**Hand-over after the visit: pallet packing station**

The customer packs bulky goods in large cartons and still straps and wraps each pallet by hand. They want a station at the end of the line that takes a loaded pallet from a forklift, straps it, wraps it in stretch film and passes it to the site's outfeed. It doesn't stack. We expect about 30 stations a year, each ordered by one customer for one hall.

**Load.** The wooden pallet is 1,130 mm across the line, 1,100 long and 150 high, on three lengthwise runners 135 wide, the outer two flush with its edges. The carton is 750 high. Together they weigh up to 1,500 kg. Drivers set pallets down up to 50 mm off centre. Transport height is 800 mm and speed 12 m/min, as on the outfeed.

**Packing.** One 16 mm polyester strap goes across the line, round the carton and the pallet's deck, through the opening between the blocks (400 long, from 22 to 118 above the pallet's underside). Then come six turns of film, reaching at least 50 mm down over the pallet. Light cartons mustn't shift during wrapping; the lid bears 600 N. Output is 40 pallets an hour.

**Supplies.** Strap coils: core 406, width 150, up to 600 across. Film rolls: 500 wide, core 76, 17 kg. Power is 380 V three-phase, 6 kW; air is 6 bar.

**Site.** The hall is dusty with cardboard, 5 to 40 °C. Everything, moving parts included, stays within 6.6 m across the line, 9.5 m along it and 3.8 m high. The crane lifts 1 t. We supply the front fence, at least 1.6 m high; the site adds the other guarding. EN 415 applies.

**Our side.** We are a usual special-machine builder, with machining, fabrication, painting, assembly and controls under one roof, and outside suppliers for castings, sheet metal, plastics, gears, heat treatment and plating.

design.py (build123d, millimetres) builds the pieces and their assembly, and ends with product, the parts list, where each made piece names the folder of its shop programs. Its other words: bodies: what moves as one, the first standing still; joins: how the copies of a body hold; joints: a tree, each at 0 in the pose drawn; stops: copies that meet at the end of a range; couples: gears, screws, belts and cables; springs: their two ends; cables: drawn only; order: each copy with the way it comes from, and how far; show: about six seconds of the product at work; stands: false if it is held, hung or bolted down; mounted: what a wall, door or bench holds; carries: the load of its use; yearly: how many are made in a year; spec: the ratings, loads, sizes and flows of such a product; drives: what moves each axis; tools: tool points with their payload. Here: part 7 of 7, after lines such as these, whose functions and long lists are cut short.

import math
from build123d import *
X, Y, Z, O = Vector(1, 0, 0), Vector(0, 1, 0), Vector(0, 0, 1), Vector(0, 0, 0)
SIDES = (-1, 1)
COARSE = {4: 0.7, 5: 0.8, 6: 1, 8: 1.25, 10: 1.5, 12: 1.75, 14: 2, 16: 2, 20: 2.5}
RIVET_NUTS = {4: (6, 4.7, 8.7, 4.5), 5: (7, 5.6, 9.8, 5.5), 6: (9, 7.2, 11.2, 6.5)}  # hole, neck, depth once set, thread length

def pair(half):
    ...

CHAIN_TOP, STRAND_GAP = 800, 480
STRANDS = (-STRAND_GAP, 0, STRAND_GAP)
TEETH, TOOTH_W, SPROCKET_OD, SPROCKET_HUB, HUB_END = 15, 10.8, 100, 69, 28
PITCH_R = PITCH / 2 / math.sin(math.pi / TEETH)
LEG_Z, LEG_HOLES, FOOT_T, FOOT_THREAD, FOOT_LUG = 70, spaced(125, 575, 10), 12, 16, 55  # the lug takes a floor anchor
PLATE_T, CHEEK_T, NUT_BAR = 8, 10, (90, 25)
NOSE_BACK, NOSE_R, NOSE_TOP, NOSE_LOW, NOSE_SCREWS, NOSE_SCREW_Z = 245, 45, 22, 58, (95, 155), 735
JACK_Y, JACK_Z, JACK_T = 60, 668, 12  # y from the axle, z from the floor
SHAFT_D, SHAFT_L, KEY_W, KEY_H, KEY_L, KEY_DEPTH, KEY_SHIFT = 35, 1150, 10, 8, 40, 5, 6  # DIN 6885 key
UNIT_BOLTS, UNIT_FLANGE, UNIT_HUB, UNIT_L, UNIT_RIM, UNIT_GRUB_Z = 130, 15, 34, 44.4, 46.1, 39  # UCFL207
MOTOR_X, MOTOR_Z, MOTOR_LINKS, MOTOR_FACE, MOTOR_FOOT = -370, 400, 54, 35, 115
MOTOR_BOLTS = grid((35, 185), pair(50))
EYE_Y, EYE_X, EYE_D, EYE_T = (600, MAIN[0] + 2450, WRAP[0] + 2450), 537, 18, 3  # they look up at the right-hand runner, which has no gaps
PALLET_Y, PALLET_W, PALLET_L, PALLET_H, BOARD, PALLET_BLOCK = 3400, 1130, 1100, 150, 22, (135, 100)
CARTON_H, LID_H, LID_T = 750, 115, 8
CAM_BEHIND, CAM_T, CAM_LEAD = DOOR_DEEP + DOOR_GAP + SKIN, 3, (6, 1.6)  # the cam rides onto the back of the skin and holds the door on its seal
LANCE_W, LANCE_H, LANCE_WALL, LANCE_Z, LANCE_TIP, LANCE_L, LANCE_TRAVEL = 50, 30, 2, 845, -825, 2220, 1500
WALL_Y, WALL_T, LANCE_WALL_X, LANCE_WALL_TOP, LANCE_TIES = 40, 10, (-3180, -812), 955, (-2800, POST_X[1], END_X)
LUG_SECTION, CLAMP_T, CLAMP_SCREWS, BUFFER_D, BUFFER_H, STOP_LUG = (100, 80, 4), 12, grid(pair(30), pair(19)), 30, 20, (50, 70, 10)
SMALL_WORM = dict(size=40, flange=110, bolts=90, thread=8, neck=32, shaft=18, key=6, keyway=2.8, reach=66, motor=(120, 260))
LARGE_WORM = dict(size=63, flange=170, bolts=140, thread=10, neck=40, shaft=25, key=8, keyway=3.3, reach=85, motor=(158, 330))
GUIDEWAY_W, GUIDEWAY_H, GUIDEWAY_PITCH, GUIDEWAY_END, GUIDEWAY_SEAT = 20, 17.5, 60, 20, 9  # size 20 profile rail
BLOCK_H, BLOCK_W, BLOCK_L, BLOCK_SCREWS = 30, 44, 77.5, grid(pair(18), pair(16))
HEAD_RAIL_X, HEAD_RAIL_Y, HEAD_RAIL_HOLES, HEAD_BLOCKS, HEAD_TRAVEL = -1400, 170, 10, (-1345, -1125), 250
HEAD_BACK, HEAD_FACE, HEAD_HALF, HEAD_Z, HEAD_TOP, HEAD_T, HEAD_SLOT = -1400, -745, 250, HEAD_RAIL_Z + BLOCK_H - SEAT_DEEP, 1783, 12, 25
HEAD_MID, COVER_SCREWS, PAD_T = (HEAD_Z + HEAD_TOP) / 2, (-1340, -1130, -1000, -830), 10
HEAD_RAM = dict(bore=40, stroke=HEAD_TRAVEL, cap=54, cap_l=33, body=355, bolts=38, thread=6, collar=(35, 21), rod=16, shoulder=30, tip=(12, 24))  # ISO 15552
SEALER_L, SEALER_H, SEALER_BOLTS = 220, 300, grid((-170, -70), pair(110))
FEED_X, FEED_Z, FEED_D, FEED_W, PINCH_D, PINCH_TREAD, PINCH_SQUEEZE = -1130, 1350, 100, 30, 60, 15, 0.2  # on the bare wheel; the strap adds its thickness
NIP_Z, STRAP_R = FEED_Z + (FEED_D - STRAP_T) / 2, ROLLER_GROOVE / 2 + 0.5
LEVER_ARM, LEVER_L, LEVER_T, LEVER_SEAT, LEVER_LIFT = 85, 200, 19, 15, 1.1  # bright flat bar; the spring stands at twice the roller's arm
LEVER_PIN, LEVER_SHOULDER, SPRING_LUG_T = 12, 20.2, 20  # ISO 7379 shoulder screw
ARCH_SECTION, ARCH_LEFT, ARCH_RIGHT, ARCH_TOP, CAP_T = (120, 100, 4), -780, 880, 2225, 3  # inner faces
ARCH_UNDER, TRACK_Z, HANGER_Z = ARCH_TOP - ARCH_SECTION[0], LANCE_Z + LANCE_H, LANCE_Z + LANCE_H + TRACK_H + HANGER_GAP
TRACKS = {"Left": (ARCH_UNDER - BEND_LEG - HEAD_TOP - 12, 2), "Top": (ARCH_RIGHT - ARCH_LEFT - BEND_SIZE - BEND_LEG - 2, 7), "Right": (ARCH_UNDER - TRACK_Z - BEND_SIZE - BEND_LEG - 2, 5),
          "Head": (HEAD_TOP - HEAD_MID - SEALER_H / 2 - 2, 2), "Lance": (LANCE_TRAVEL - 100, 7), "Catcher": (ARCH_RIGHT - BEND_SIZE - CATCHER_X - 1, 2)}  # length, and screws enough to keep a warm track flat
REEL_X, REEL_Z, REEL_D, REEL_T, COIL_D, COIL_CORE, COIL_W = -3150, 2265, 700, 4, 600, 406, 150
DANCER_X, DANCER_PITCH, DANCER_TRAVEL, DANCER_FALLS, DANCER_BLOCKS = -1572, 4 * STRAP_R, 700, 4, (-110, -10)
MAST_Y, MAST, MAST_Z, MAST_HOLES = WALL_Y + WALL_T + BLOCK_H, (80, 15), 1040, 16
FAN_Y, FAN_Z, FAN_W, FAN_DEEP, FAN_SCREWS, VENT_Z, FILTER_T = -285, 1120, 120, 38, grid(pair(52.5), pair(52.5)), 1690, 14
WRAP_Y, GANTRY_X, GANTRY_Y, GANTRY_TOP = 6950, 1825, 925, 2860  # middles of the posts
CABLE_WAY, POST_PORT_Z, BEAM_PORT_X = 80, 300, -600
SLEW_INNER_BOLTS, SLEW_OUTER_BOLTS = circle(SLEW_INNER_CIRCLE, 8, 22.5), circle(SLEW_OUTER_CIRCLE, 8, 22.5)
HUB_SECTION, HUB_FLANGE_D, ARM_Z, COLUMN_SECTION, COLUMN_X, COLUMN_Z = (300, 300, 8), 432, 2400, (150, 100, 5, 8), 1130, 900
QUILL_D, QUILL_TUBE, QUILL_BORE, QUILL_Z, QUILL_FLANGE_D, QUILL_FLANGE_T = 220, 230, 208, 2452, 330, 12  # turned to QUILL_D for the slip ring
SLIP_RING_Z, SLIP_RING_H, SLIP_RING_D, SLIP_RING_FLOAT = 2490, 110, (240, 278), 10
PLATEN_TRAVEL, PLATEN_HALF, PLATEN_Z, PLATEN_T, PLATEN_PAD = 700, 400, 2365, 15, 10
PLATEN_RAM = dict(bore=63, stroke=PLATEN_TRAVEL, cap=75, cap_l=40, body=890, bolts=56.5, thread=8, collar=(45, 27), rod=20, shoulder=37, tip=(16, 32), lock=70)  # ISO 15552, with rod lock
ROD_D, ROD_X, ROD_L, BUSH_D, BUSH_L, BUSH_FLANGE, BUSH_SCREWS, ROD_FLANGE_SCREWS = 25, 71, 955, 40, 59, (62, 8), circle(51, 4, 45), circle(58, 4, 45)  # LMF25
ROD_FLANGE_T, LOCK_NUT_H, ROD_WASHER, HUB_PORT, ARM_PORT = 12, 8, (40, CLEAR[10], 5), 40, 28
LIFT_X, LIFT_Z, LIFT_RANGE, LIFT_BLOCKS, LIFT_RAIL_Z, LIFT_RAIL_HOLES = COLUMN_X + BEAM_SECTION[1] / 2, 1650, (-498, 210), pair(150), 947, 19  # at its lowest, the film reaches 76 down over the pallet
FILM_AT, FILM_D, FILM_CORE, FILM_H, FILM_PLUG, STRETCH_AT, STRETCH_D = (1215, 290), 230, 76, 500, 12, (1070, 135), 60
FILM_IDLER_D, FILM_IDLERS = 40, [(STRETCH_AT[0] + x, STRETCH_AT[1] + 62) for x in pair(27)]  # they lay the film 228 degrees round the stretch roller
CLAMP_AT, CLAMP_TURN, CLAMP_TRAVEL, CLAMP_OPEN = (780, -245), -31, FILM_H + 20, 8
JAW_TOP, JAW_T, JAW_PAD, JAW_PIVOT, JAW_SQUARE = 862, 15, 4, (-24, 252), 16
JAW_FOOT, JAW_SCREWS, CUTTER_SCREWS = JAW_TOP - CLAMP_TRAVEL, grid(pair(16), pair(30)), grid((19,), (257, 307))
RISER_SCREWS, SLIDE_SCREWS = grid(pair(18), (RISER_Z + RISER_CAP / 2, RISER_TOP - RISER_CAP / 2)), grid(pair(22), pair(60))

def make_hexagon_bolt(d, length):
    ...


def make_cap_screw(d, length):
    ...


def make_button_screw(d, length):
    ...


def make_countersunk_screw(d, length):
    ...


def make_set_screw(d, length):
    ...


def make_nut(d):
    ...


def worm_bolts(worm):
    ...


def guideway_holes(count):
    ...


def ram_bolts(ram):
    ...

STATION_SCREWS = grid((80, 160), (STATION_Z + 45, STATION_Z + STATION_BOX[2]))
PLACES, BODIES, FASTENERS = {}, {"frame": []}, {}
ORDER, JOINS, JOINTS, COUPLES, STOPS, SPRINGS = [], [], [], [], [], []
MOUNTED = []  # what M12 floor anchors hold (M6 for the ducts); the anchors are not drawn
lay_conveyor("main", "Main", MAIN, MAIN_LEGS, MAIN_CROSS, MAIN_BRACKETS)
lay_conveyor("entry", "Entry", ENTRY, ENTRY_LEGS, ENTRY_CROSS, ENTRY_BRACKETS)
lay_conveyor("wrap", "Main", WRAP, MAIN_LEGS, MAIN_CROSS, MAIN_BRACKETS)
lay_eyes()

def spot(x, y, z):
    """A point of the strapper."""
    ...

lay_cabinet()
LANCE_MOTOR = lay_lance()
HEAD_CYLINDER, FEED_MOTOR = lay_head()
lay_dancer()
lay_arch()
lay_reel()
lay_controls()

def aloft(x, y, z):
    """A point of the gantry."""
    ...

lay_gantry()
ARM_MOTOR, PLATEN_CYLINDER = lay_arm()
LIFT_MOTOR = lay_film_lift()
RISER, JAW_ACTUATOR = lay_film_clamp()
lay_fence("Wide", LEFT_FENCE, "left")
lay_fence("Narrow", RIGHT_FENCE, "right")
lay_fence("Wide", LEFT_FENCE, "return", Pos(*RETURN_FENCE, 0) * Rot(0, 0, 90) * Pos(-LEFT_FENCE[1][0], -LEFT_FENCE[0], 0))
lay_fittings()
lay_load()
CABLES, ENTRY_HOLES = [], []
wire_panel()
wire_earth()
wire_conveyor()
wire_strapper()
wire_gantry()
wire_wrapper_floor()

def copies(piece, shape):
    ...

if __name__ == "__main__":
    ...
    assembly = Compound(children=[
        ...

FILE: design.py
        *copies("Bolt M14x30, thread lock", make_hexagon_bolt(14, 30)),  # Bolt M14x30, thread lock
        *copies("Bolt M16x35, thread lock", make_hexagon_bolt(16, 35)),  # Bolt M16x35, thread lock
        *copies("Button screw M5x10", make_button_screw(5, 10)),  # Button screw M5x10
        *copies("Button screw M5x12", make_button_screw(5, 12)),  # Button screw M5x12
        *copies("Button screw M5x12, thread lock", make_button_screw(5, 12)),  # Button screw M5x12, thread lock
        *copies("Button screw M5x16", make_button_screw(5, 16)),  # Button screw M5x16
        *copies("Button screw M5x25", make_button_screw(5, 25)),  # Button screw M5x25
        *copies("Button screw M6x10, thread lock", make_button_screw(6, 10)),  # Button screw M6x10, thread lock
        *copies("Button screw M6x16", make_button_screw(6, 16)),  # Button screw M6x16
        *copies("Button screw M6x20, thread lock", make_button_screw(6, 20)),  # Button screw M6x20, thread lock
        *copies("Button screw M8x16, thread lock", make_button_screw(8, 16)),  # Button screw M8x16, thread lock
        *copies("Cap screw M5x14, thread lock", make_cap_screw(5, 14)),  # Cap screw M5x14, thread lock
        *copies("Cap screw M5x16, thread lock", make_cap_screw(5, 16)),  # Cap screw M5x16, thread lock
        *copies("Cap screw M5x20, thread lock", make_cap_screw(5, 20)),  # Cap screw M5x20, thread lock
        *copies("Cap screw M5x30, thread lock", make_cap_screw(5, 30)),  # Cap screw M5x30, thread lock
        *copies("Cap screw M6x20, thread lock", make_cap_screw(6, 20)),  # Cap screw M6x20, thread lock
        *copies("Cap screw M6x25, thread lock", make_cap_screw(6, 25)),  # Cap screw M6x25, thread lock
        *copies("Cap screw M6x35, thread lock", make_cap_screw(6, 35)),  # Cap screw M6x35, thread lock
        *copies("Cap screw M6x50, thread lock", make_cap_screw(6, 50)),  # Cap screw M6x50, thread lock
        *copies("Cap screw M8x20, thread lock", make_cap_screw(8, 20)),  # Cap screw M8x20, thread lock
        *copies("Cap screw M8x30, thread lock", make_cap_screw(8, 30)),  # Cap screw M8x30, thread lock
        *copies("Cap screw M8x80, thread lock", make_cap_screw(8, 80)),  # Cap screw M8x80, thread lock
        *copies("Countersunk screw M4x10, thread lock", make_countersunk_screw(4, 10)),  # Countersunk screw M4x10, thread lock
        *copies("Countersunk screw M4x16, thread lock", make_countersunk_screw(4, 16)),  # Countersunk screw M4x16, thread lock
        *copies("Countersunk screw M6x20, thread lock", make_countersunk_screw(6, 20)),  # Countersunk screw M6x20, thread lock
        *copies("Countersunk screw M8x20, thread lock", make_countersunk_screw(8, 20)),  # Countersunk screw M8x20, thread lock
        *copies("Countersunk screw M10x25, thread lock", make_countersunk_screw(10, 25)),  # Countersunk screw M10x25, thread lock
        *copies("Nut M5", make_nut(5)),  # Nut M5
        *copies("Nut M6", make_nut(6)),  # Nut M6
        *copies("Nut M10", make_nut(10)),  # Nut M10
        *copies("Nut M12", make_nut(12)),  # Nut M12
        *copies("Nut M16", make_nut(16)),  # Nut M16
        *copies("Set screw M6x12, thread lock", make_set_screw(6, 12)),  # Set screw M6x12, thread lock
        *copies("Set screw M8x8, thread lock", make_set_screw(8, 8)),  # Set screw M8x8, thread lock
        *copies("Set screw M8x16, thread lock", make_set_screw(8, 16)),  # Set screw M8x16, thread lock
    ])


def made(material, finish, *names):
    return {name: {"folder": name.lower().replace(" ", "_"), "material": material, "finish": finish} for name in names}


def bought(name, material, finish, grams, **words):
    return {"bought": name, "material": material, "finish": finish, "grams": grams, **words}


def thread(d, start, way, length, male=False, pitch=None):
    return {"male": male, "d": d, "pitch": pitch or COARSE[d], "from": tuple(Vector(start)), "to": tuple(Vector(start) + way * length)}


STEEL, SHEET = "mild steel S235", "steel DC01"
WHITE, GREY, YELLOW, BLACK = "#d5d8d8 paint", "#aab0b4 paint", "#e0b80c paint", "#17181a paint"
LANCE_GEAR = "worm geared motor size 40, 0.18 kW 1400 rpm 380 V, 15:1, with 4 N m brake and absolute encoder"
FEED_GEAR = "worm geared motor size 40, 0.25 kW 2800 rpm 380 V, 7.5:1, with 2 N m brake and encoder"
LIFT_GEAR = "worm geared motor size 40, 0.18 kW 1400 rpm 380 V, 60:1, with 4 N m brake and absolute encoder"
ARM_GEAR = "worm geared motor size 63, 0.75 kW 1400 rpm 380 V, 25:1, with 10 N m brake and absolute encoder"
HEAD_AIR = "ISO 15552 air cylinder, bore 40, stroke 250, cushioned, with flow-control fittings and two reed switches"
PLATEN_AIR = "ISO 15552 air cylinder, bore 63, stroke 700, cushioned, with rod lock, flow-control fittings and two reed switches"
HEAD_GUIDE, LIFT_GUIDE, DANCER_GUIDE = (f"profile rail size 20, {guideway_holes(holes)[-1] + GUIDEWAY_END} long, with two sealed blocks" for holes in (HEAD_RAIL_HOLES, LIFT_RAIL_HOLES, MAST_HOLES))
REEL_BRAKE = "permanent-magnet disc brake 150, 32 N m without current, released by 24 V 24 W"
SLEWING_RING = "four-point slewing ring bearing 460 x 250, 90 outer teeth of module 5, sealed"
SLIP_RING = "through-bore slip ring, bore 220, 8 power ways 10 A 440 V and 16 screened signal ways"
RISER_AIR = "rodless air cylinder, bore 32, stroke 520, with ball guide, cushions, flow-control fittings with pilot-operated check valves, and two reed switches"
JAW_AIR = "rack-and-pinion rotary air cylinder, bore 100, 89 N m at 6 bar, square shaft 16, with set stops and two reed switches"
FILM_IDLER, GANTRY_STOP = "aluminium film idler roller 40 x 520 with bearings", "emergency stop station IP65, two NC contacts, 24 V"
BELT_IDLER, PINCH = "idler pulley T10, 25 teeth, with sealed ball bearings", "polyurethane pinch roller 60, 90 Shore A, tread 15 wide, with sealed ball bearings"
HINGE, LOCK = "weld-on cabinet hinge 16 x 80 with 110 degree stop", "quarter-turn cabinet lock with key-locked lever handle"
SERVICE_LOCK = "quarter-turn cabinet lock with key insert"
TOWER, STRETCH, CALL = "signal tower 24 V, three lamps", "rubber-covered film stretch roller 60 x 520 with bearings and magnetic brake, set from 0.5 to 5 N m", "push-button box with call and stop buttons, 24 V"


def worm_drive(label, name, worm, grams):
    return {f"{label} gearmotor": bought(name, "aluminium", "#6f7a86 paint", grams, threads=[thread(worm["thread"], (u, v, 0), -Z, 12) for u, v in worm_bolts(worm)]),
            f"{label} motor shaft": bought(name, "steel C45", "steel", 14 * worm["size"], threads=[thread(8, (0, 0, worm["reach"]), -Z, 19)])}


def air_drive(label, name, ram, grams, rod_grams, pitch):
    return {f"{label} cylinder": bought(name, "aluminium", "anodised aluminium", grams, threads=[thread(ram["thread"], (x, y, 0), -Z, 16) for x, y in ram_bolts(ram)]),
            f"{label} piston rod": bought(name, "steel C45", "chrome", rod_grams, threads=[thread(ram["tip"][0], (0, 0, ram["shoulder"]), Z, ram["tip"][1], True, pitch)])}


def guideway(label, name, grams):
    return {f"{label} rail": bought(name, "bearing steel 100Cr6", "ground steel", grams),
            f"{label} rail block": bought(name, "bearing steel 100Cr6", "ground steel", 300, threads=[thread(5, (x, y, BLOCK_H), -Z, 7) for x, y in BLOCK_SCREWS])}


def tapped(name, material, finish, *threads):
    return {name: {**made(material, finish, name)[name], "threads": list(threads)}}


def strap_fed(length):
    """What goes past the load's loop comes out of the dancer, and returns to it."""
    return {"strap feed": -math.degrees(length / (NIP_Z - FEED_Z)), "head roller": -math.degrees(length / STRAP_R), "strap roller 3": math.degrees(length / STRAP_R), "dancer": (length - LOAD_LOOP) / DANCER_FALLS}


def film_wound(turns):
    pulled = turns * 2 * (PALLET_W + PALLET_L)
    return {"arm": 360 * turns, "film roll": -math.degrees(2 * pulled / FILM_D), "stretch roller": -math.degrees(2 * pulled / STRETCH_D), **{f"film idler {k}": math.degrees(2 * pulled / FILM_IDLER_D) for k in (1, 2)}}


ARCH_LOOP, LOAD_LOOP = 5700, 3900  # strap round the arch and round the load
STATION = "control station IP65 with two jog buttons and an emergency stop button, 24 V"
PANEL_THREAD = [thread(22, O, -Z, 13, True, 1.5)]
TRANSFER = WRAP_Y - PALLET_Y - PALLET_L / 2
TRANSFER_TURN = math.degrees(TRANSFER / PITCH_R)
CONVEYOR_MOTOR = "helical geared motor 1.5 kW 1420 rpm 380 V, 34:1, with 20 N m brake and 1024-pulse encoder"
IDLER, UNIT = "idler sprocket 12B-2, 15 teeth, with sealed ball bearing", "two-bolt flange bearing, self-aligning and sealed, shaft 35"

product = {
    "name": "Pallet strapping and wrapping gantry station with chain conveyor",
    "yearly": 30,
    "pieces": {
        **made(STEEL, WHITE, "Entry rail", "Main rail", "Cross member", "Drive cross member", "Leg", "Brace", "Drive cheek", "Motor cradle", "Entry guide", "Main guide", "Guide bracket", "Entry bracket", "Entry wing", "Eye bracket"),
        **tapped("Nut bar", STEEL, WHITE, *[thread(8, (-PLATE_T / 2, y, 0), X, PLATE_T) for y in pair((NOSE_SCREWS[1] - NOSE_SCREWS[0]) / 2)]),
        **tapped("Foot plate", STEEL, WHITE, thread(FOOT_THREAD, O, -Z, FOOT_T)),
        **made(STEEL, "zinc steel", "Nose plate"),
        **tapped("Jack bridge", STEEL, "zinc steel", thread(12, O, Y, JACK_T)),
        **made(STEEL, WHITE, "Corner post", "Base rail", "Long rail", "Back rail", "Lower post", "Upper post", "Sill rail", "Back sill", "Tie", "Deck tie", "Shelf tie", "Reel tie", "Lance wall", "Roller stand", "Station frame"),
        **tapped("Stop lug", STEEL, WHITE, thread(8, (0, -WALL_Y, 0), -Z, STOP_LUG[2])),
        **made(SHEET, GREY, "Lower skin", "Front skin", "Left skin", "Right skin", "Roof", "Back cover", "Door", "Service door", "Nose box", "Mounting panel", "Bay floor", "Bay side", "Bay top", "Side duct", "Cross duct"),
        **made(SHEET, WHITE, "Strap hood", "Strap hood end", "Top hood", "Top hood end", "Pedestal shell"),
        **made("stainless steel 304", "stainless steel", "Lance", "Lance lug", "Strap chute", "Chute bracket"),
        **made("spring steel", "steel", "Nip spring", "Roll spring"),
        **tapped("Pinch lever", STEEL, "zinc steel", thread(12, (LEVER_ARM, -LEVER_T / 2, 0), Y, LEVER_T), thread(8, (2 * LEVER_ARM, 0, LEVER_SEAT), -Z, 2 * LEVER_SEAT)),

        **made(STEEL, "zinc steel", "Leg sleeve", "Tie sleeve", "Core pin", "Film spindle"),
        **made("steel C45", "zinc steel", "Support roller", "Guide roller", "Roller pin"),
        **made("steel C45", "blackened steel", "Feed wheel"),
        **made(STEEL, BLACK, "Deck", "Cylinder bracket", "Bend hanger", "Film carriage", "Film shelf", "Lift lug"),
        **made(STEEL, YELLOW, "Head carriage", "Head top", "Head wall", "Rod lug", "Spring lug", "Track spine", "Hub flange", "Arm", "Arm cap", "Lift column", "Balance column", "Lift motor plate", "Lift idler plate"),
        **tapped("Hub", STEEL, YELLOW, thread(8, (0, HUB_SECTION[0] / 2, SLIP_RING_Z + SLIP_RING_H / 2 - ARM_Z), -Y, HUB_SECTION[2])),
        **made(SHEET, YELLOW, "Near head cover", "Far head cover", "Head hatch"),
        **made("rubber", "#2b211c rubber", "Contact pad", "Platen pad", "Jaw pad"),
        **made("HDPE", "black plastic", *[f"{name} track" for name in TRACKS], "Track bend", "Lance bend"),
        **made("TPU", "black plastic", *[f"{name} flap" for name in TRACKS]),
        **made(STEEL, WHITE, "Pedestal base", "Pedestal top", "Arch beam", "Left upright", "Right upright", "Arch cap", "Arch shelf", "Arch foot", "Lance ramp", "Reel post", "Reel foot", "Reel post cap", "Reel spindle"),
        **made(STEEL, WHITE, "Mast rail", "Dancer mast", "Dancer plate", "Dancer weight"),
        **made("aluminium 6061-T6", "aluminium", "Reel hub", "Platen"),
        **made("aluminium 5052-H32", BLACK, "Reel flange"),
        **made(STEEL, WHITE, "Gantry post", "Cable post", "Stop post", "Bushing shelf", "Clamp foot", "Clamp post", "Sole plate", "Post rib", "Post flange", "Corner pad", "Front gantry beam", "Rear gantry beam", "Gantry beam cap", "Side beam", "Bridge beam", "Quill", "Quill flange", "Quill floor", "Call post", "Call plate"),
        **made(STEEL, "#6c716e paint", "Drive table", "Slew plate", "Motor adapter"),
        **made(STEEL, "zinc steel", "Clamp plate", "Fixed jaw", "Moving jaw"),
        **made("alloy steel 42CrMo4", "steel", "Pinion"),
        **made("hardened shaft steel", "chrome", "Guide rod"),
        **tapped("Rod flange", "steel C45", "zinc steel", thread(16, O, Z, 27, pitch=1.5)),
        **made("acetal (POM)", "black plastic", "Core plug"),
        **made(STEEL, "#dca418 paint", "Fence post", "Fence foot", "Fence stile", "Wide fence rail", "Narrow fence rail"),
        "Call post foot": {"folder": "fence_foot", "material": STEEL, "finish": WHITE},
        **worm_drive("Lance", LANCE_GEAR, SMALL_WORM, 8000), **worm_drive("Feed", FEED_GEAR, SMALL_WORM, 7500), **worm_drive("Lift", LIFT_GEAR, SMALL_WORM, 8000), **worm_drive("Arm", ARM_GEAR, LARGE_WORM, 19000),
        **air_drive("Head", HEAD_AIR, HEAD_RAM, 1150, 560, 1.25), **air_drive("Platen", PLATEN_AIR, PLATEN_RAM, 4900, 2300, 1.5),
        **guideway("Head", HEAD_GUIDE, 1280), **guideway("Lift", LIFT_GUIDE, 2470), **guideway("Dancer", DANCER_GUIDE, 2080),
        "Small bearing outer ring": {"bought": "BEARING 6002"}, "Small bearing inner ring": {"bought": "BEARING 6002"},
        "Large bearing outer ring": {"bought": "BEARING 6005"}, "Large bearing inner ring": {"bought": "BEARING 6005"},
        "Small circlip": bought("circlip DIN 471 for a 15 shaft", "spring steel", "blackened steel", 1, flexible=True),
        "Large circlip": bought("circlip DIN 471 for a 25 shaft", "spring steel", "blackened steel", 2, flexible=True),
        "Drive pulley": bought("timing pulley T10, 25 teeth, for a 25 belt, bore 18 with keyway", "aluminium", "aluminium", 400, threads=[thread(6, (-9, 0, 18 - WALL_Y), -X, 14)]),
        "Idler pulley": bought(BELT_IDLER, "aluminium", "aluminium", 300), "Idler pulley core": bought(BELT_IDLER, "bearing steel 100Cr6", "steel", 280),
        "Pinch roller": bought(PINCH, "rubber", "#c9722a rubber", 70), "Pinch roller core": bought(PINCH, "bearing steel 100Cr6", "steel", 280),
        "Lance belt": bought("toothed belt T10, 25 wide, endless, 3770 long", "rubber", "black rubber", 450),
        "Lift belt": bought("toothed belt T10, 25 wide, endless, 2610 long", "rubber", "black rubber", 310),
        "Belt clamp": bought("toothed clamp plate for T10, 25 wide", "aluminium", "aluminium", 110),
        "Buffer": bought("rubber end buffer 30 x 20 with M8 stud", "rubber", "black rubber", 30, threads=[thread(8, O, -Z, 12, True)]),
        "Dancer buffer": bought("rubber end buffer 40 x 30 with M8 stud", "rubber", "black rubber", 65, threads=[thread(8, O, -Z, 12, True)]),
        "Proximity switch": bought("inductive proximity switch M18, 8 mm range, 24 V, PNP", "brass", "nickel", 60, threads=[thread(EYE_D, O, -Z, 45, True, 1)]),
        "Valve block": bought("valve terminal 24 V with two 5/3 solenoid valves, rod lock and dump valves, and regulators for head and platen", "aluminium", "aluminium", 1300),
        "Air unit": bought("air filter regulator G1/4 with gauge and pressure switch", "aluminium", "#4a4f55 paint", 450),
        "Rod nut": bought("piston rod nut M12 x 1.25", "steel", "zinc steel", 15, threads=[thread(12, O, Z, 10.8, pitch=1.25)]),
        "Sealing head": bought("friction-weld sealing head for 16 mm polyester strap, 24 V 400 W, with tension winder and strap sensor", "steel", "#4a4f55 paint", 19000, threads=[thread(8, (x, WALL_Y, z), -Y, 16) for x, z in SEALER_BOLTS]),
        "Sealer plug": bought("circular bulkhead connector 24 V 30 A, 2 power and 6 signal sockets, coding B, with plug", "PA6-GF30", "#3a1512 plastic", 70, threads=PANEL_THREAD),
        "Encoder plug": bought("circular bulkhead signal connector, 12 pins, shielded, coding A, with plug", "PA6-GF30", "#3a1512 plastic", 50, threads=PANEL_THREAD),
        "Motor plug": bought("circular bulkhead power connector 630 V, 6 pins and earth, coding P, with plug", "PA6-GF30", "#3a1512 plastic", 90, threads=PANEL_THREAD),
        "Load sensor": bought("laser distance sensor M18, 2 to 300 mm, 24 V", "brass", "nickel", 55, threads=[thread(EYE_D, O, -Z, 45, True, 1)]),
        "Shoulder screw": bought("shoulder screw ISO 7379, 12 x 20, M10, with thread-lock patch", "steel", "blackened steel", 42, threads=[thread(10, (0, 0, -LEVER_SHOULDER), -Z, 16, True)]),
        "Brake field": bought(REEL_BRAKE, "steel", "zinc steel", 2300), "Brake armature": bought(REEL_BRAKE, "steel", "steel", 560),
        "Dancer sensor": bought("laser distance sensor M18, 5 to 1000 mm, 24 V, analogue output", "brass", "nickel", 60, threads=[thread(EYE_D, O, -Z, 45, True, 1)]),
        "Star knob": bought("hand knob 40 with M8 x 16 stud", "PA6", "black plastic", 30, threads=[thread(8, O, -Z, 16, True)]),
        "Strap coil": bought("coil of 16 mm polyester strap on a 406 core", "PET", "#202422 plastic", 20000, prop=True),
        "Film roll": bought("roll of stretch film, 500 long, 76 core", "LDPE", "#dfe3e6 plastic", 17000, prop=True),
        "Hinge pin": bought(HINGE, "steel", GREY, 75), "Hinge socket": bought(HINGE, "steel", GREY, 55), "Hinge socket right": bought(HINGE, "steel", GREY, 55),
        "Lock housing": bought(LOCK, "zinc", "chrome", 45, threads=PANEL_THREAD), "Lock handle": bought(LOCK, "zinc", "chrome", 130, threads=[thread(6, (0, 0, 0.5 - CAM_BEHIND - CAM_T), Z, 13)]),
        "Lock cam": bought("cam tongue for a quarter-turn lock, 8 square", "steel", "zinc steel", 17),
        "Service lock housing": bought(SERVICE_LOCK, "zinc", GREY, 45, threads=PANEL_THREAD), "Service lock insert": bought(SERVICE_LOCK, "zinc", GREY, 40, threads=[thread(6, (0, 0, 0.5 - CAM_BEHIND - CAM_T), Z, 13)]),
        "Door seal": bought("self-adhesive EPDM foam door seal 10 x 3", "foam", "black rubber", 15),
        "Door switch": bought("inductive safety switch M18, 8 mm range, 24 V, two channels", "brass", "nickel", 60, threads=[thread(EYE_D, O, -Z, 45, True, 1)]),
        "Cable entry": bought("membrane cable entry strip IP54", "rubber", "black rubber", 600),
        "Filter": bought("louvred filter for a 120 fan, with IP54 mat", "ABS V0", "#b4b8b8 plastic", 110),
        "Operator panel": bought("touch panel, 7 inch, 24 V 8 W", "PC-ABS V0", "#2c2f33 plastic", 700),
        "Reset button": bought("push button 22, blue, one NO contact, 24 V", "PA6", "#2050b0 plastic", 40, threads=PANEL_THREAD),
        "Start button": bought("push button 22, white, one NO contact, 24 V", "PA6", "#e4e4df plastic", 40, threads=PANEL_THREAD),
        "Sealer contactor": bought("contactor, 24 V DC 40 A, 24 V coil, mirror contact, rail clip", "PA6 V0", "#55585c plastic", 420),
        "Solid-state relay": bought("solid-state relay 24 V DC with electronic fuse 5 A, input 24 V 10 mA, to 1 kHz, rail clip", "PA6 V0", "#8d9296 plastic", 110),
        "Control rail": bought("top-hat rail EN 60715, 35 x 7.5, 1000 long", "steel", "zinc steel", 330),
        "Earth stud": bought("weld-on earth stud M6 x 16 with a 16 flange, ring terminal and nut", STEEL, "zinc steel", 9),
        "Isolator": bought("load-break isolator, 3 poles, 400 V 25 A, rail clip", "PA6 V0", "#c9c9c4 plastic", 220),
        "Circuit breaker": bought("circuit breaker, 3 poles, 400 V 16 A, rail clip", "PA6 V0", "#e4e4df plastic", 350),
        "Contactor": bought("contactor, 3 poles, 400 V 25 A, 24 V coil, rail clip", "PA6 V0", "#55585c plastic", 420),
        "Power supply": bought("power supply 380 V to 24 V 40 A 960 W, rail clip", "aluminium", "aluminium", 2000),
        "Circuit protector": bought("electronic fuse 24 V, four channels of 2 to 25 A, rail clip", "PA6 V0", "#8d9296 plastic", 200),
        "Safety relay": bought("safety relay, two channels, monitored reset, 24 V, rail clip", "PA6 V0", "#e8c414 plastic", 300),
        "Controller": bought("PLC 24 V, 32 inputs, 24 outputs, seven encoder inputs, four analogue channels, rail clip", "PC-ABS V0", "#44505a plastic", 700),
        "Inverter": bought("frequency inverter 380 V 1.5 kW 4.1 A with heat sink and fan, safe torque off and brake output, rail clip", "PC-ABS V0", "#2c2f33 plastic", 1100),
        "Terminal row": bought("row of 48 feed-through and earth terminals 4 mm2, rail clip", "PA6 V0", "#9a9c98 plastic", 450),
        "Emergency stop": bought("mushroom emergency stop button 40, two NC contacts", "PA6", "#b81c18 plastic", 50, threads=PANEL_THREAD),
        "Switch nut": bought("fixing nut M22 x 1.5 for panel fittings", "brass", "nickel", 12, threads=[thread(22, O, Z, 6, pitch=1.5)]),
        "Gland nut": bought("lock nut M25 x 1.5 for a cable gland", "PA6", "black plastic", 2, threads=[thread(25, O, Z, 6, pitch=1.5)]),
        "Main switch": bought("lockable rotary main switch, 3 poles, 400 V 25 A", "PA6", "#b81c18 plastic", 110, threads=PANEL_THREAD),
        "Push button": bought(STATION, "PA6", "black plastic", 40), "Station stop": bought(STATION, "PA6", "#b81c18 plastic", 50),
        "Mains gland": bought("supply cable gland M25 x 1.5 with strain relief", "PA6", "black plastic", 18, threads=[thread(25, O, -Z, 10, True, 1.5)]),
        "Tower pole": bought(TOWER, "aluminium", WHITE, 250, threads=[thread(20, O, -Z, 16, True, 1.5)]),
        "Green lamp": bought(TOWER, "PC", "#35e0b0 plastic", 60), "Clear lamp": bought(TOWER, "PC", "#c8c8c0 plastic", 60), "Red lamp": bought(TOWER, "PC", "#6a1c14 plastic", 60),
        "Tower nut": bought("lock nut M20 x 1.5 for a signal tower", "brass", "nickel", 12, threads=[thread(20, O, Z, 6, pitch=1.5)]),
        "Cabinet fan": bought("axial fan 120 x 120 x 38, 24 V 6 W, 190 m3/h", "PBT-GF30", "black plastic", 300, threads=[thread(5, (x, y, 0), Z, 16) for x, y in FAN_SCREWS]),
        **{f"{name} grommet": bought(f"rubber grommet for a {hole} hole", "rubber", "black rubber", hole // 5) for name, hole in (("Small", 16), ("Arm", ARM_PORT), ("Post", CABLE_WAY))},
        **{f"Rivet nut M{d}": bought(f"blind rivet nut M{d}, reduced head, sheet 0.5-3, steel", "steel", "zinc steel", grams, set=True, threads=[thread(d, (0, 0, -RIVET_NUTS[d][2]), Z, RIVET_NUTS[d][3])])
           for d, grams in ((4, 1.1), (5, 1.6), (6, 3.4))},
        "Flange washer": {"bought": "ISO7089 M16", "finish": "zinc steel"},
        "Pinion washer": bought("shaft end washer 36 x 9 x 3", "steel", "zinc steel", 22),
        "Slewing inner ring": bought(SLEWING_RING, "alloy steel 42CrMo4", "blackened steel", 20000, threads=[thread(10, (x, y, 0), -Z, 25) for x, y in SLEW_INNER_BOLTS]),
        "Slewing gear ring": bought(SLEWING_RING, "alloy steel 42CrMo4", "blackened steel", 19000, threads=[thread(10, (x, y, 0), Z, 25) for x, y in SLEW_OUTER_BOLTS]),
        "Ball bushing": bought("linear ball bushing with round flange and wipers, for a 25 shaft", "bearing steel 100Cr6", "steel", 340),
        "Slip ring stator": bought(SLIP_RING, "aluminium", "aluminium", 2200, threads=[thread(8, (0, side * QUILL_D / 2, 10), side * Y, 14) for side in SIDES]),
        "Slip ring rotor": bought(SLIP_RING, "aluminium", "black paint", 2800),
        "Stretch axle": bought(STRETCH, "steel", "steel", 1400, threads=[thread(10, O, Z, 24)]), "Stretch roller": bought(STRETCH, "rubber", "black rubber", 1600),
        "Roll collar": bought("shaft collar, bore 25", "steel", "blackened steel", 170, threads=[thread(8, (ROD_D / 2, 0, 8), X, 12.5)]),
        "Roll washer": bought("thrust washer 50 x 25.5 x 3, ground", "steel", "steel", 34),
        "Film idler axle": bought(FILM_IDLER, "steel", "steel", 1400, threads=[thread(10, O, Z, 24)]), "Film idler": bought(FILM_IDLER, "aluminium", "aluminium", 450),
        "Riser body": bought(RISER_AIR, "aluminium", "anodised aluminium", 4200), "Riser slide": bought(RISER_AIR, "aluminium", "anodised aluminium", 800, threads=[thread(6, (x, WALL_T, z), Y, 12) for x, z in SLIDE_SCREWS]),
        "Jaw actuator": bought(JAW_AIR, "aluminium", "anodised aluminium", 8000, threads=[thread(8, (u, v, 0), -Z, 14) for u, v in JAW_SCREWS]),
        "Jaw shaft": bought(JAW_AIR, "steel C45", "steel", 350, threads=[thread(8, (0, 0, WALL_T + JAW_T + 0.5), -Z, 19)]),
        "Film cutter": bought("impulse hot-wire film cutter 520, 24 V 100 W, with air nozzle bar and thermal cut-out", "stainless steel 304", "stainless steel", 700),
        "Clamp valves": bought("valve terminal 24 V with three solenoid valves, two regulators and four sensor sockets", "aluminium", "aluminium", 1100),
        "Stop box": bought(GANTRY_STOP, "PC", "#e8c414 plastic", 160), "Gantry stop": bought(GANTRY_STOP, "PA6", "#b81c18 plastic", 50),
        "Platen lock nut": bought("thin nut ISO 8675 M16 x 1.5", "steel", "zinc steel", 18, threads=[thread(16, O, Z, LOCK_NUT_H, pitch=1.5)]),
        "Rod washer": bought("shaft end washer 40 x 11 x 5", "steel", "zinc steel", 45),
        "Adapter washer": {"bought": "ISO7089 M12", "finish": "zinc steel"},
        "Nose washer": {"bought": "ISO7089 M8", "finish": "zinc steel"},
        "Panel clamp": bought("fence panel clamp for a 60 post", "PA6-GF30", "black plastic", 110), "Post cap": bought("fence post cap with panel clamp for a 60 post", "PA6-GF30", "black plastic", 140),
        "Wide mesh": bought("welded wire mesh 25 x 100 x 3, cut to 1438 x 798", STEEL, "#d8b860 paint", 3100), "Narrow mesh": bought("welded wire mesh 25 x 100 x 3, cut to 668 x 798", STEEL, "#d8b860 paint", 1400),
        "Station box": bought(STATION, "aluminium", WHITE, 1100, threads=[thread(6, (x, 0, z), Y, 12) for x, z in STATION_SCREWS]),
        "Call box base": bought(CALL, "ABS", "black plastic", 120, threads=[thread(5, (0, y, 0), Z, 16) for y in pair(42)]), "Call box lid": bought(CALL, "ABS", "#8e9496 plastic", 160),
        **made(SHEET, WHITE, "Chain guard", "Guard back", "Nip guard", "Apron"),
        **made("HDPE", "#dcdedc plastic", "Entry wear strip", "Main wear strip", "Entry return strip", "Main return strip"),
        **made("alloy steel 42CrMo4", "steel", "Drive shaft"),
        "Levelling foot": bought("levelling foot M16 x 100, 80 across, with anchor lug", "steel", "zinc steel", 420, threads=[thread(16, (0, 0, 26), Z, 84, True)]),
        "Entry chain": bought("roller chain 12B-2, duplex, straight plates, riveted endless, entry section", "steel", "#3a3c40 paint", 9800),
        "Main chain": bought("roller chain 12B-2, duplex, straight plates, riveted endless, main section", "steel", "#3a3c40 paint", 14200),
        "Motor chain": bought(f"roller chain 12B-2, duplex, {MOTOR_LINKS} pitches", "steel", "#3a3c40 paint", 2500),
        "Drive sprocket": bought("sprocket 12B-2, 15 teeth, hardened, bore 35, keyway 10", "steel C45", "blackened steel", 1200, threads=[thread(8, (-SHAFT_D / 2, 0, HUB_END - 6), -X, 17)]),
        "Idler sprocket": bought(IDLER, "steel C45", "blackened steel", 850),
        "Idler bearing": bought(IDLER, "bearing steel 100Cr6", "steel", 320),
        "Shaft key": bought("parallel key DIN 6885 A 10 x 8 x 40", "steel C45", "steel", 24),
        "Bearing housing": bought(UNIT, "cast iron", "#50565a paint", 1030),
        "Bearing insert": bought(UNIT, "bearing steel 100Cr6", "steel", 220, threads=[thread(8, (SHAFT_D / 2, 0, UNIT_GRUB_Z), X, 5.5)]),
        "Conveyor gearmotor": bought(CONVEYOR_MOTOR, "cast iron", "#74797b paint", 37000, threads=[thread(12, (x, y, MOTOR_FOOT), -Z, 22) for x, y in MOTOR_BOLTS]),
        "Conveyor motor shaft": bought(CONVEYOR_MOTOR, "steel C45", "steel", 1000),
        "Photo-eye": bought("diffuse photoelectric sensor M18 with background suppression, 24 V, PNP", "brass", "nickel", 60, threads=[thread(EYE_D, O, -Z, 45, True, 1)]),
        "Junction box": bought("sensor junction box IP67, 24 V", "PA6", "black plastic", 60),
        "Eye nut": bought("panel nut M18 x 1", "brass", "nickel", 8, threads=[thread(EYE_D, O, Z, 4, False, 1)]),
        "Pallet": bought("wooden block pallet 1130 x 1100", "pine", "#e3d9c8 paint", 22000, prop=True),
        "Carton": bought("corrugated carton with lid, 1130 x 1100 x 750", "card", "#96704f paint", 9000, prop=True),
        **FASTENERS,
    },
    "bodies": BODIES, "joins": JOINS, "joints": JOINTS, "stops": STOPS, "couples": COUPLES, "springs": SPRINGS, "order": ORDER,
    "drives": [
        {"joint": "main conveyor", "by": ["Conveyor gearmotor-1", "Conveyor motor shaft-1"], "rated": 300, "peak": 540, "speed": 250, "brake": True},
        {"joint": "entry conveyor", "by": ["Conveyor gearmotor-2", "Conveyor motor shaft-2"], "rated": 300, "peak": 540, "speed": 250, "brake": True},
        {"joint": "wrap conveyor", "by": ["Conveyor gearmotor-3", "Conveyor motor shaft-3"], "rated": 300, "peak": 540, "speed": 250, "brake": True},
        {"joint": "head", "by": HEAD_CYLINDER, "rated": 300, "peak": 754, "speed": 150},
        {"joint": "lance", "by": LANCE_MOTOR, "rated": 350, "peak": 620, "speed": 390, "brake": True},
        {"joint": "strap feed", "by": FEED_MOTOR, "rated": 5.5, "peak": 10, "speed": 2240, "brake": True},
        {"joint": "platen", "by": PLATEN_CYLINDER, "rated": 1500, "peak": 1870, "speed": 100, "brake": True},
        {"joint": "arm", "by": ARM_MOTOR, "rated": 450, "peak": 800, "speed": 67, "brake": True},
        {"joint": "film lift", "by": LIFT_MOTOR, "rated": 900, "peak": 1500, "speed": 97, "brake": True},
        {"joint": "clamp lift", "by": RISER, "rated": 380, "peak": 480, "speed": 300},
        {"joint": "film clamp", "by": JAW_ACTUATOR, "rated": 70, "peak": 89, "speed": 90},
    ],
    # Lance, head and platen carry only strap or nothing
    "tools": [{"on": "Lance-1", "at": tuple(spot(LANCE_TIP, 0, TRACK_Z)), "payload_kg": 1},
              {"on": "Sealing head-1", "at": tuple(spot(ARCH_LEFT, 0, HEAD_MID)), "payload_kg": 1},
              {"on": "Platen-1", "at": tuple(aloft(0, 0, PLATEN_Z)), "payload_kg": 1},
              {"on": "Film spindle-1", "at": tuple(aloft(*FILM_AT, LIFT_Z)), "payload_kg": 17}],
    "carries": [{"on": [f"Main wear strip-{k + 1}" for k in range(len(STRANDS))], "newtons": 15000}],
    # Supply rails
    #   380 V, three phases and earth, 16 A: gland, main switch, isolator, breaker 1, contactors 1 and 2 in series, seven inverters
    #   Earth: the supply's core to the earth terminals; from there a core in each motor cable, and wires to studs on panel, doors, beds and gantry
    #   24 V 40 A: breaker 2, power supply, circuit protector; its channels feed the safety relay (2 A), the controller with valves, lamps, reel brake and operator panel (6 A),
    #     sensors and cabinet fan (2 A), and, by both sealer contactors in series, the sealing head and the film's hot wire (25 A; they take 17, on doubled cores, and 4)
    #     Reel brake (1 A) and hot wire hang each on a solid-state relay, whose 5 A fuse guards their 4 x 0.5 mm2 cable
    #   Air, 6 bar, by 8 mm hose: filter regulator, valve terminal, the film clamp's valves and the platen's rod lock. The head cylinder gets 2.4 bar, and its valve
    #     shuts when the load sensors see the carton at the pads. The platen rises with 6 bar; it sinks against 1 bar under its piston, with 0.5 to 1.5 bar
    #     from its regulator, and so lies on the lid with 210 to 520 N, its own weight included.
    # Motors and brakes, on shielded 7 x 1.5 mm2: inverter 1 lance (0.6 A, torque limited to 150 N at the lance), 2 entry conveyor (3.6 A), 3 main conveyor (3.6 A), 4 strap feed (0.7 A, by the motor plug),
    #   5 arm (2 A), 6 film lift (0.6 A, by the slip ring's power ways), 7 wrap conveyor (3.6 A)
    # Encoders, on shielded 4 x 2 x 0.25 mm2, by the terminal rows to the controller's seven encoder inputs; the film lift's takes 9 of the slip ring's signal ways
    # Controller inputs, on 4 x 0.5 mm2, two lance switches, dancer sensor, load sensors (by the sealer plug), the cylinders' reed switches
    #   (the film clamp's four by its valve terminal), the air unit's pressure switch, start button
    # Controller outputs: the inverters' bus, both valve terminals, signal tower, sealing head (by the sealer plug), solid-state relay 1 (pulsed, it eases the reel brake)
    #   and 2 (the hot wire's impulse); the operator panel selects the mode and jogs each axis
    # Station, call post, gantry stops and the film clamp's valves, on 12 x 0.5 mm2: four cores for a stop button, the rest for buttons, valves and switches
    # Stop circuit: the buttons on cabinet, station, call post and both front gantry posts, and the service door's switch, two channels, to the safety relay; it drops
    #   all four contactors and the dump valve, so that the brakes close, sealing head and hot wire are dead, the air is let out, the platen's rod lock grips and the clamp lift's check valves hold it.
    #   Only the reset button arms it again. Each channel also runs in series through two pairs of terminals in the terminal rows, for the site's gate switch and light curtains;
    #   they are delivered without links, so that the relay can't be armed until the site's contacts close them. The rest of the cell's fence and these devices belong to the site; they are not drawn
    "cables": CABLES,
    "show": [
        {"move": {"lance": LANCE_TRAVEL}, "seconds": 0.8},
        {"move": {**strap_fed(ARCH_LOOP), "reel": math.degrees(2 * LOAD_LOOP / COIL_D), "strap roller 1": math.degrees(LOAD_LOOP / STRAP_R)}, "seconds": 0.8},
        {"move": {"head": -PALLET_W / 2 - LID_T - HEAD_FACE - PAD_T, **strap_fed(LOAD_LOOP)}, "seconds": 0.7},
        {"move": {"lance": 0, "head": 0}, "seconds": 0.7},
        {"move": {"pallet": TRANSFER, "main conveyor": TRANSFER_TURN, "entry conveyor": TRANSFER_TURN, "wrap conveyor": TRANSFER_TURN}, "seconds": 1.2},
        {"move": {"platen": PLATEN_Z - PLATEN_PAD - CHAIN_TOP - PALLET_H - CARTON_H, "film lift": LIFT_RANGE[0], "clamp lift": CLAMP_TRAVEL}, "seconds": 0.6},
        {"move": film_wound(1), "seconds": 0.9},
        {"move": {**film_wound(2), "film lift": LIFT_RANGE[1], "film clamp": CLAMP_OPEN, "clamp lift": 0}, "seconds": 0.9},
        {"move": {**film_wound(3), "film lift": LIFT_RANGE[0]}, "seconds": 0.9},
        {"move": {"clamp lift": CLAMP_TRAVEL}, "seconds": 0.4},
        {"move": {"film clamp": 0, "platen": 0}, "seconds": 0.5},
    ],
    "spec": {"grams": 2750000, "volts": 380, "watts": 6000},
    # The frames stand on their feet and are anchored to the floor; strap arch, cabinet and pedestal are bolted into one
    "stands": False, "mounted": MOUNTED,
}
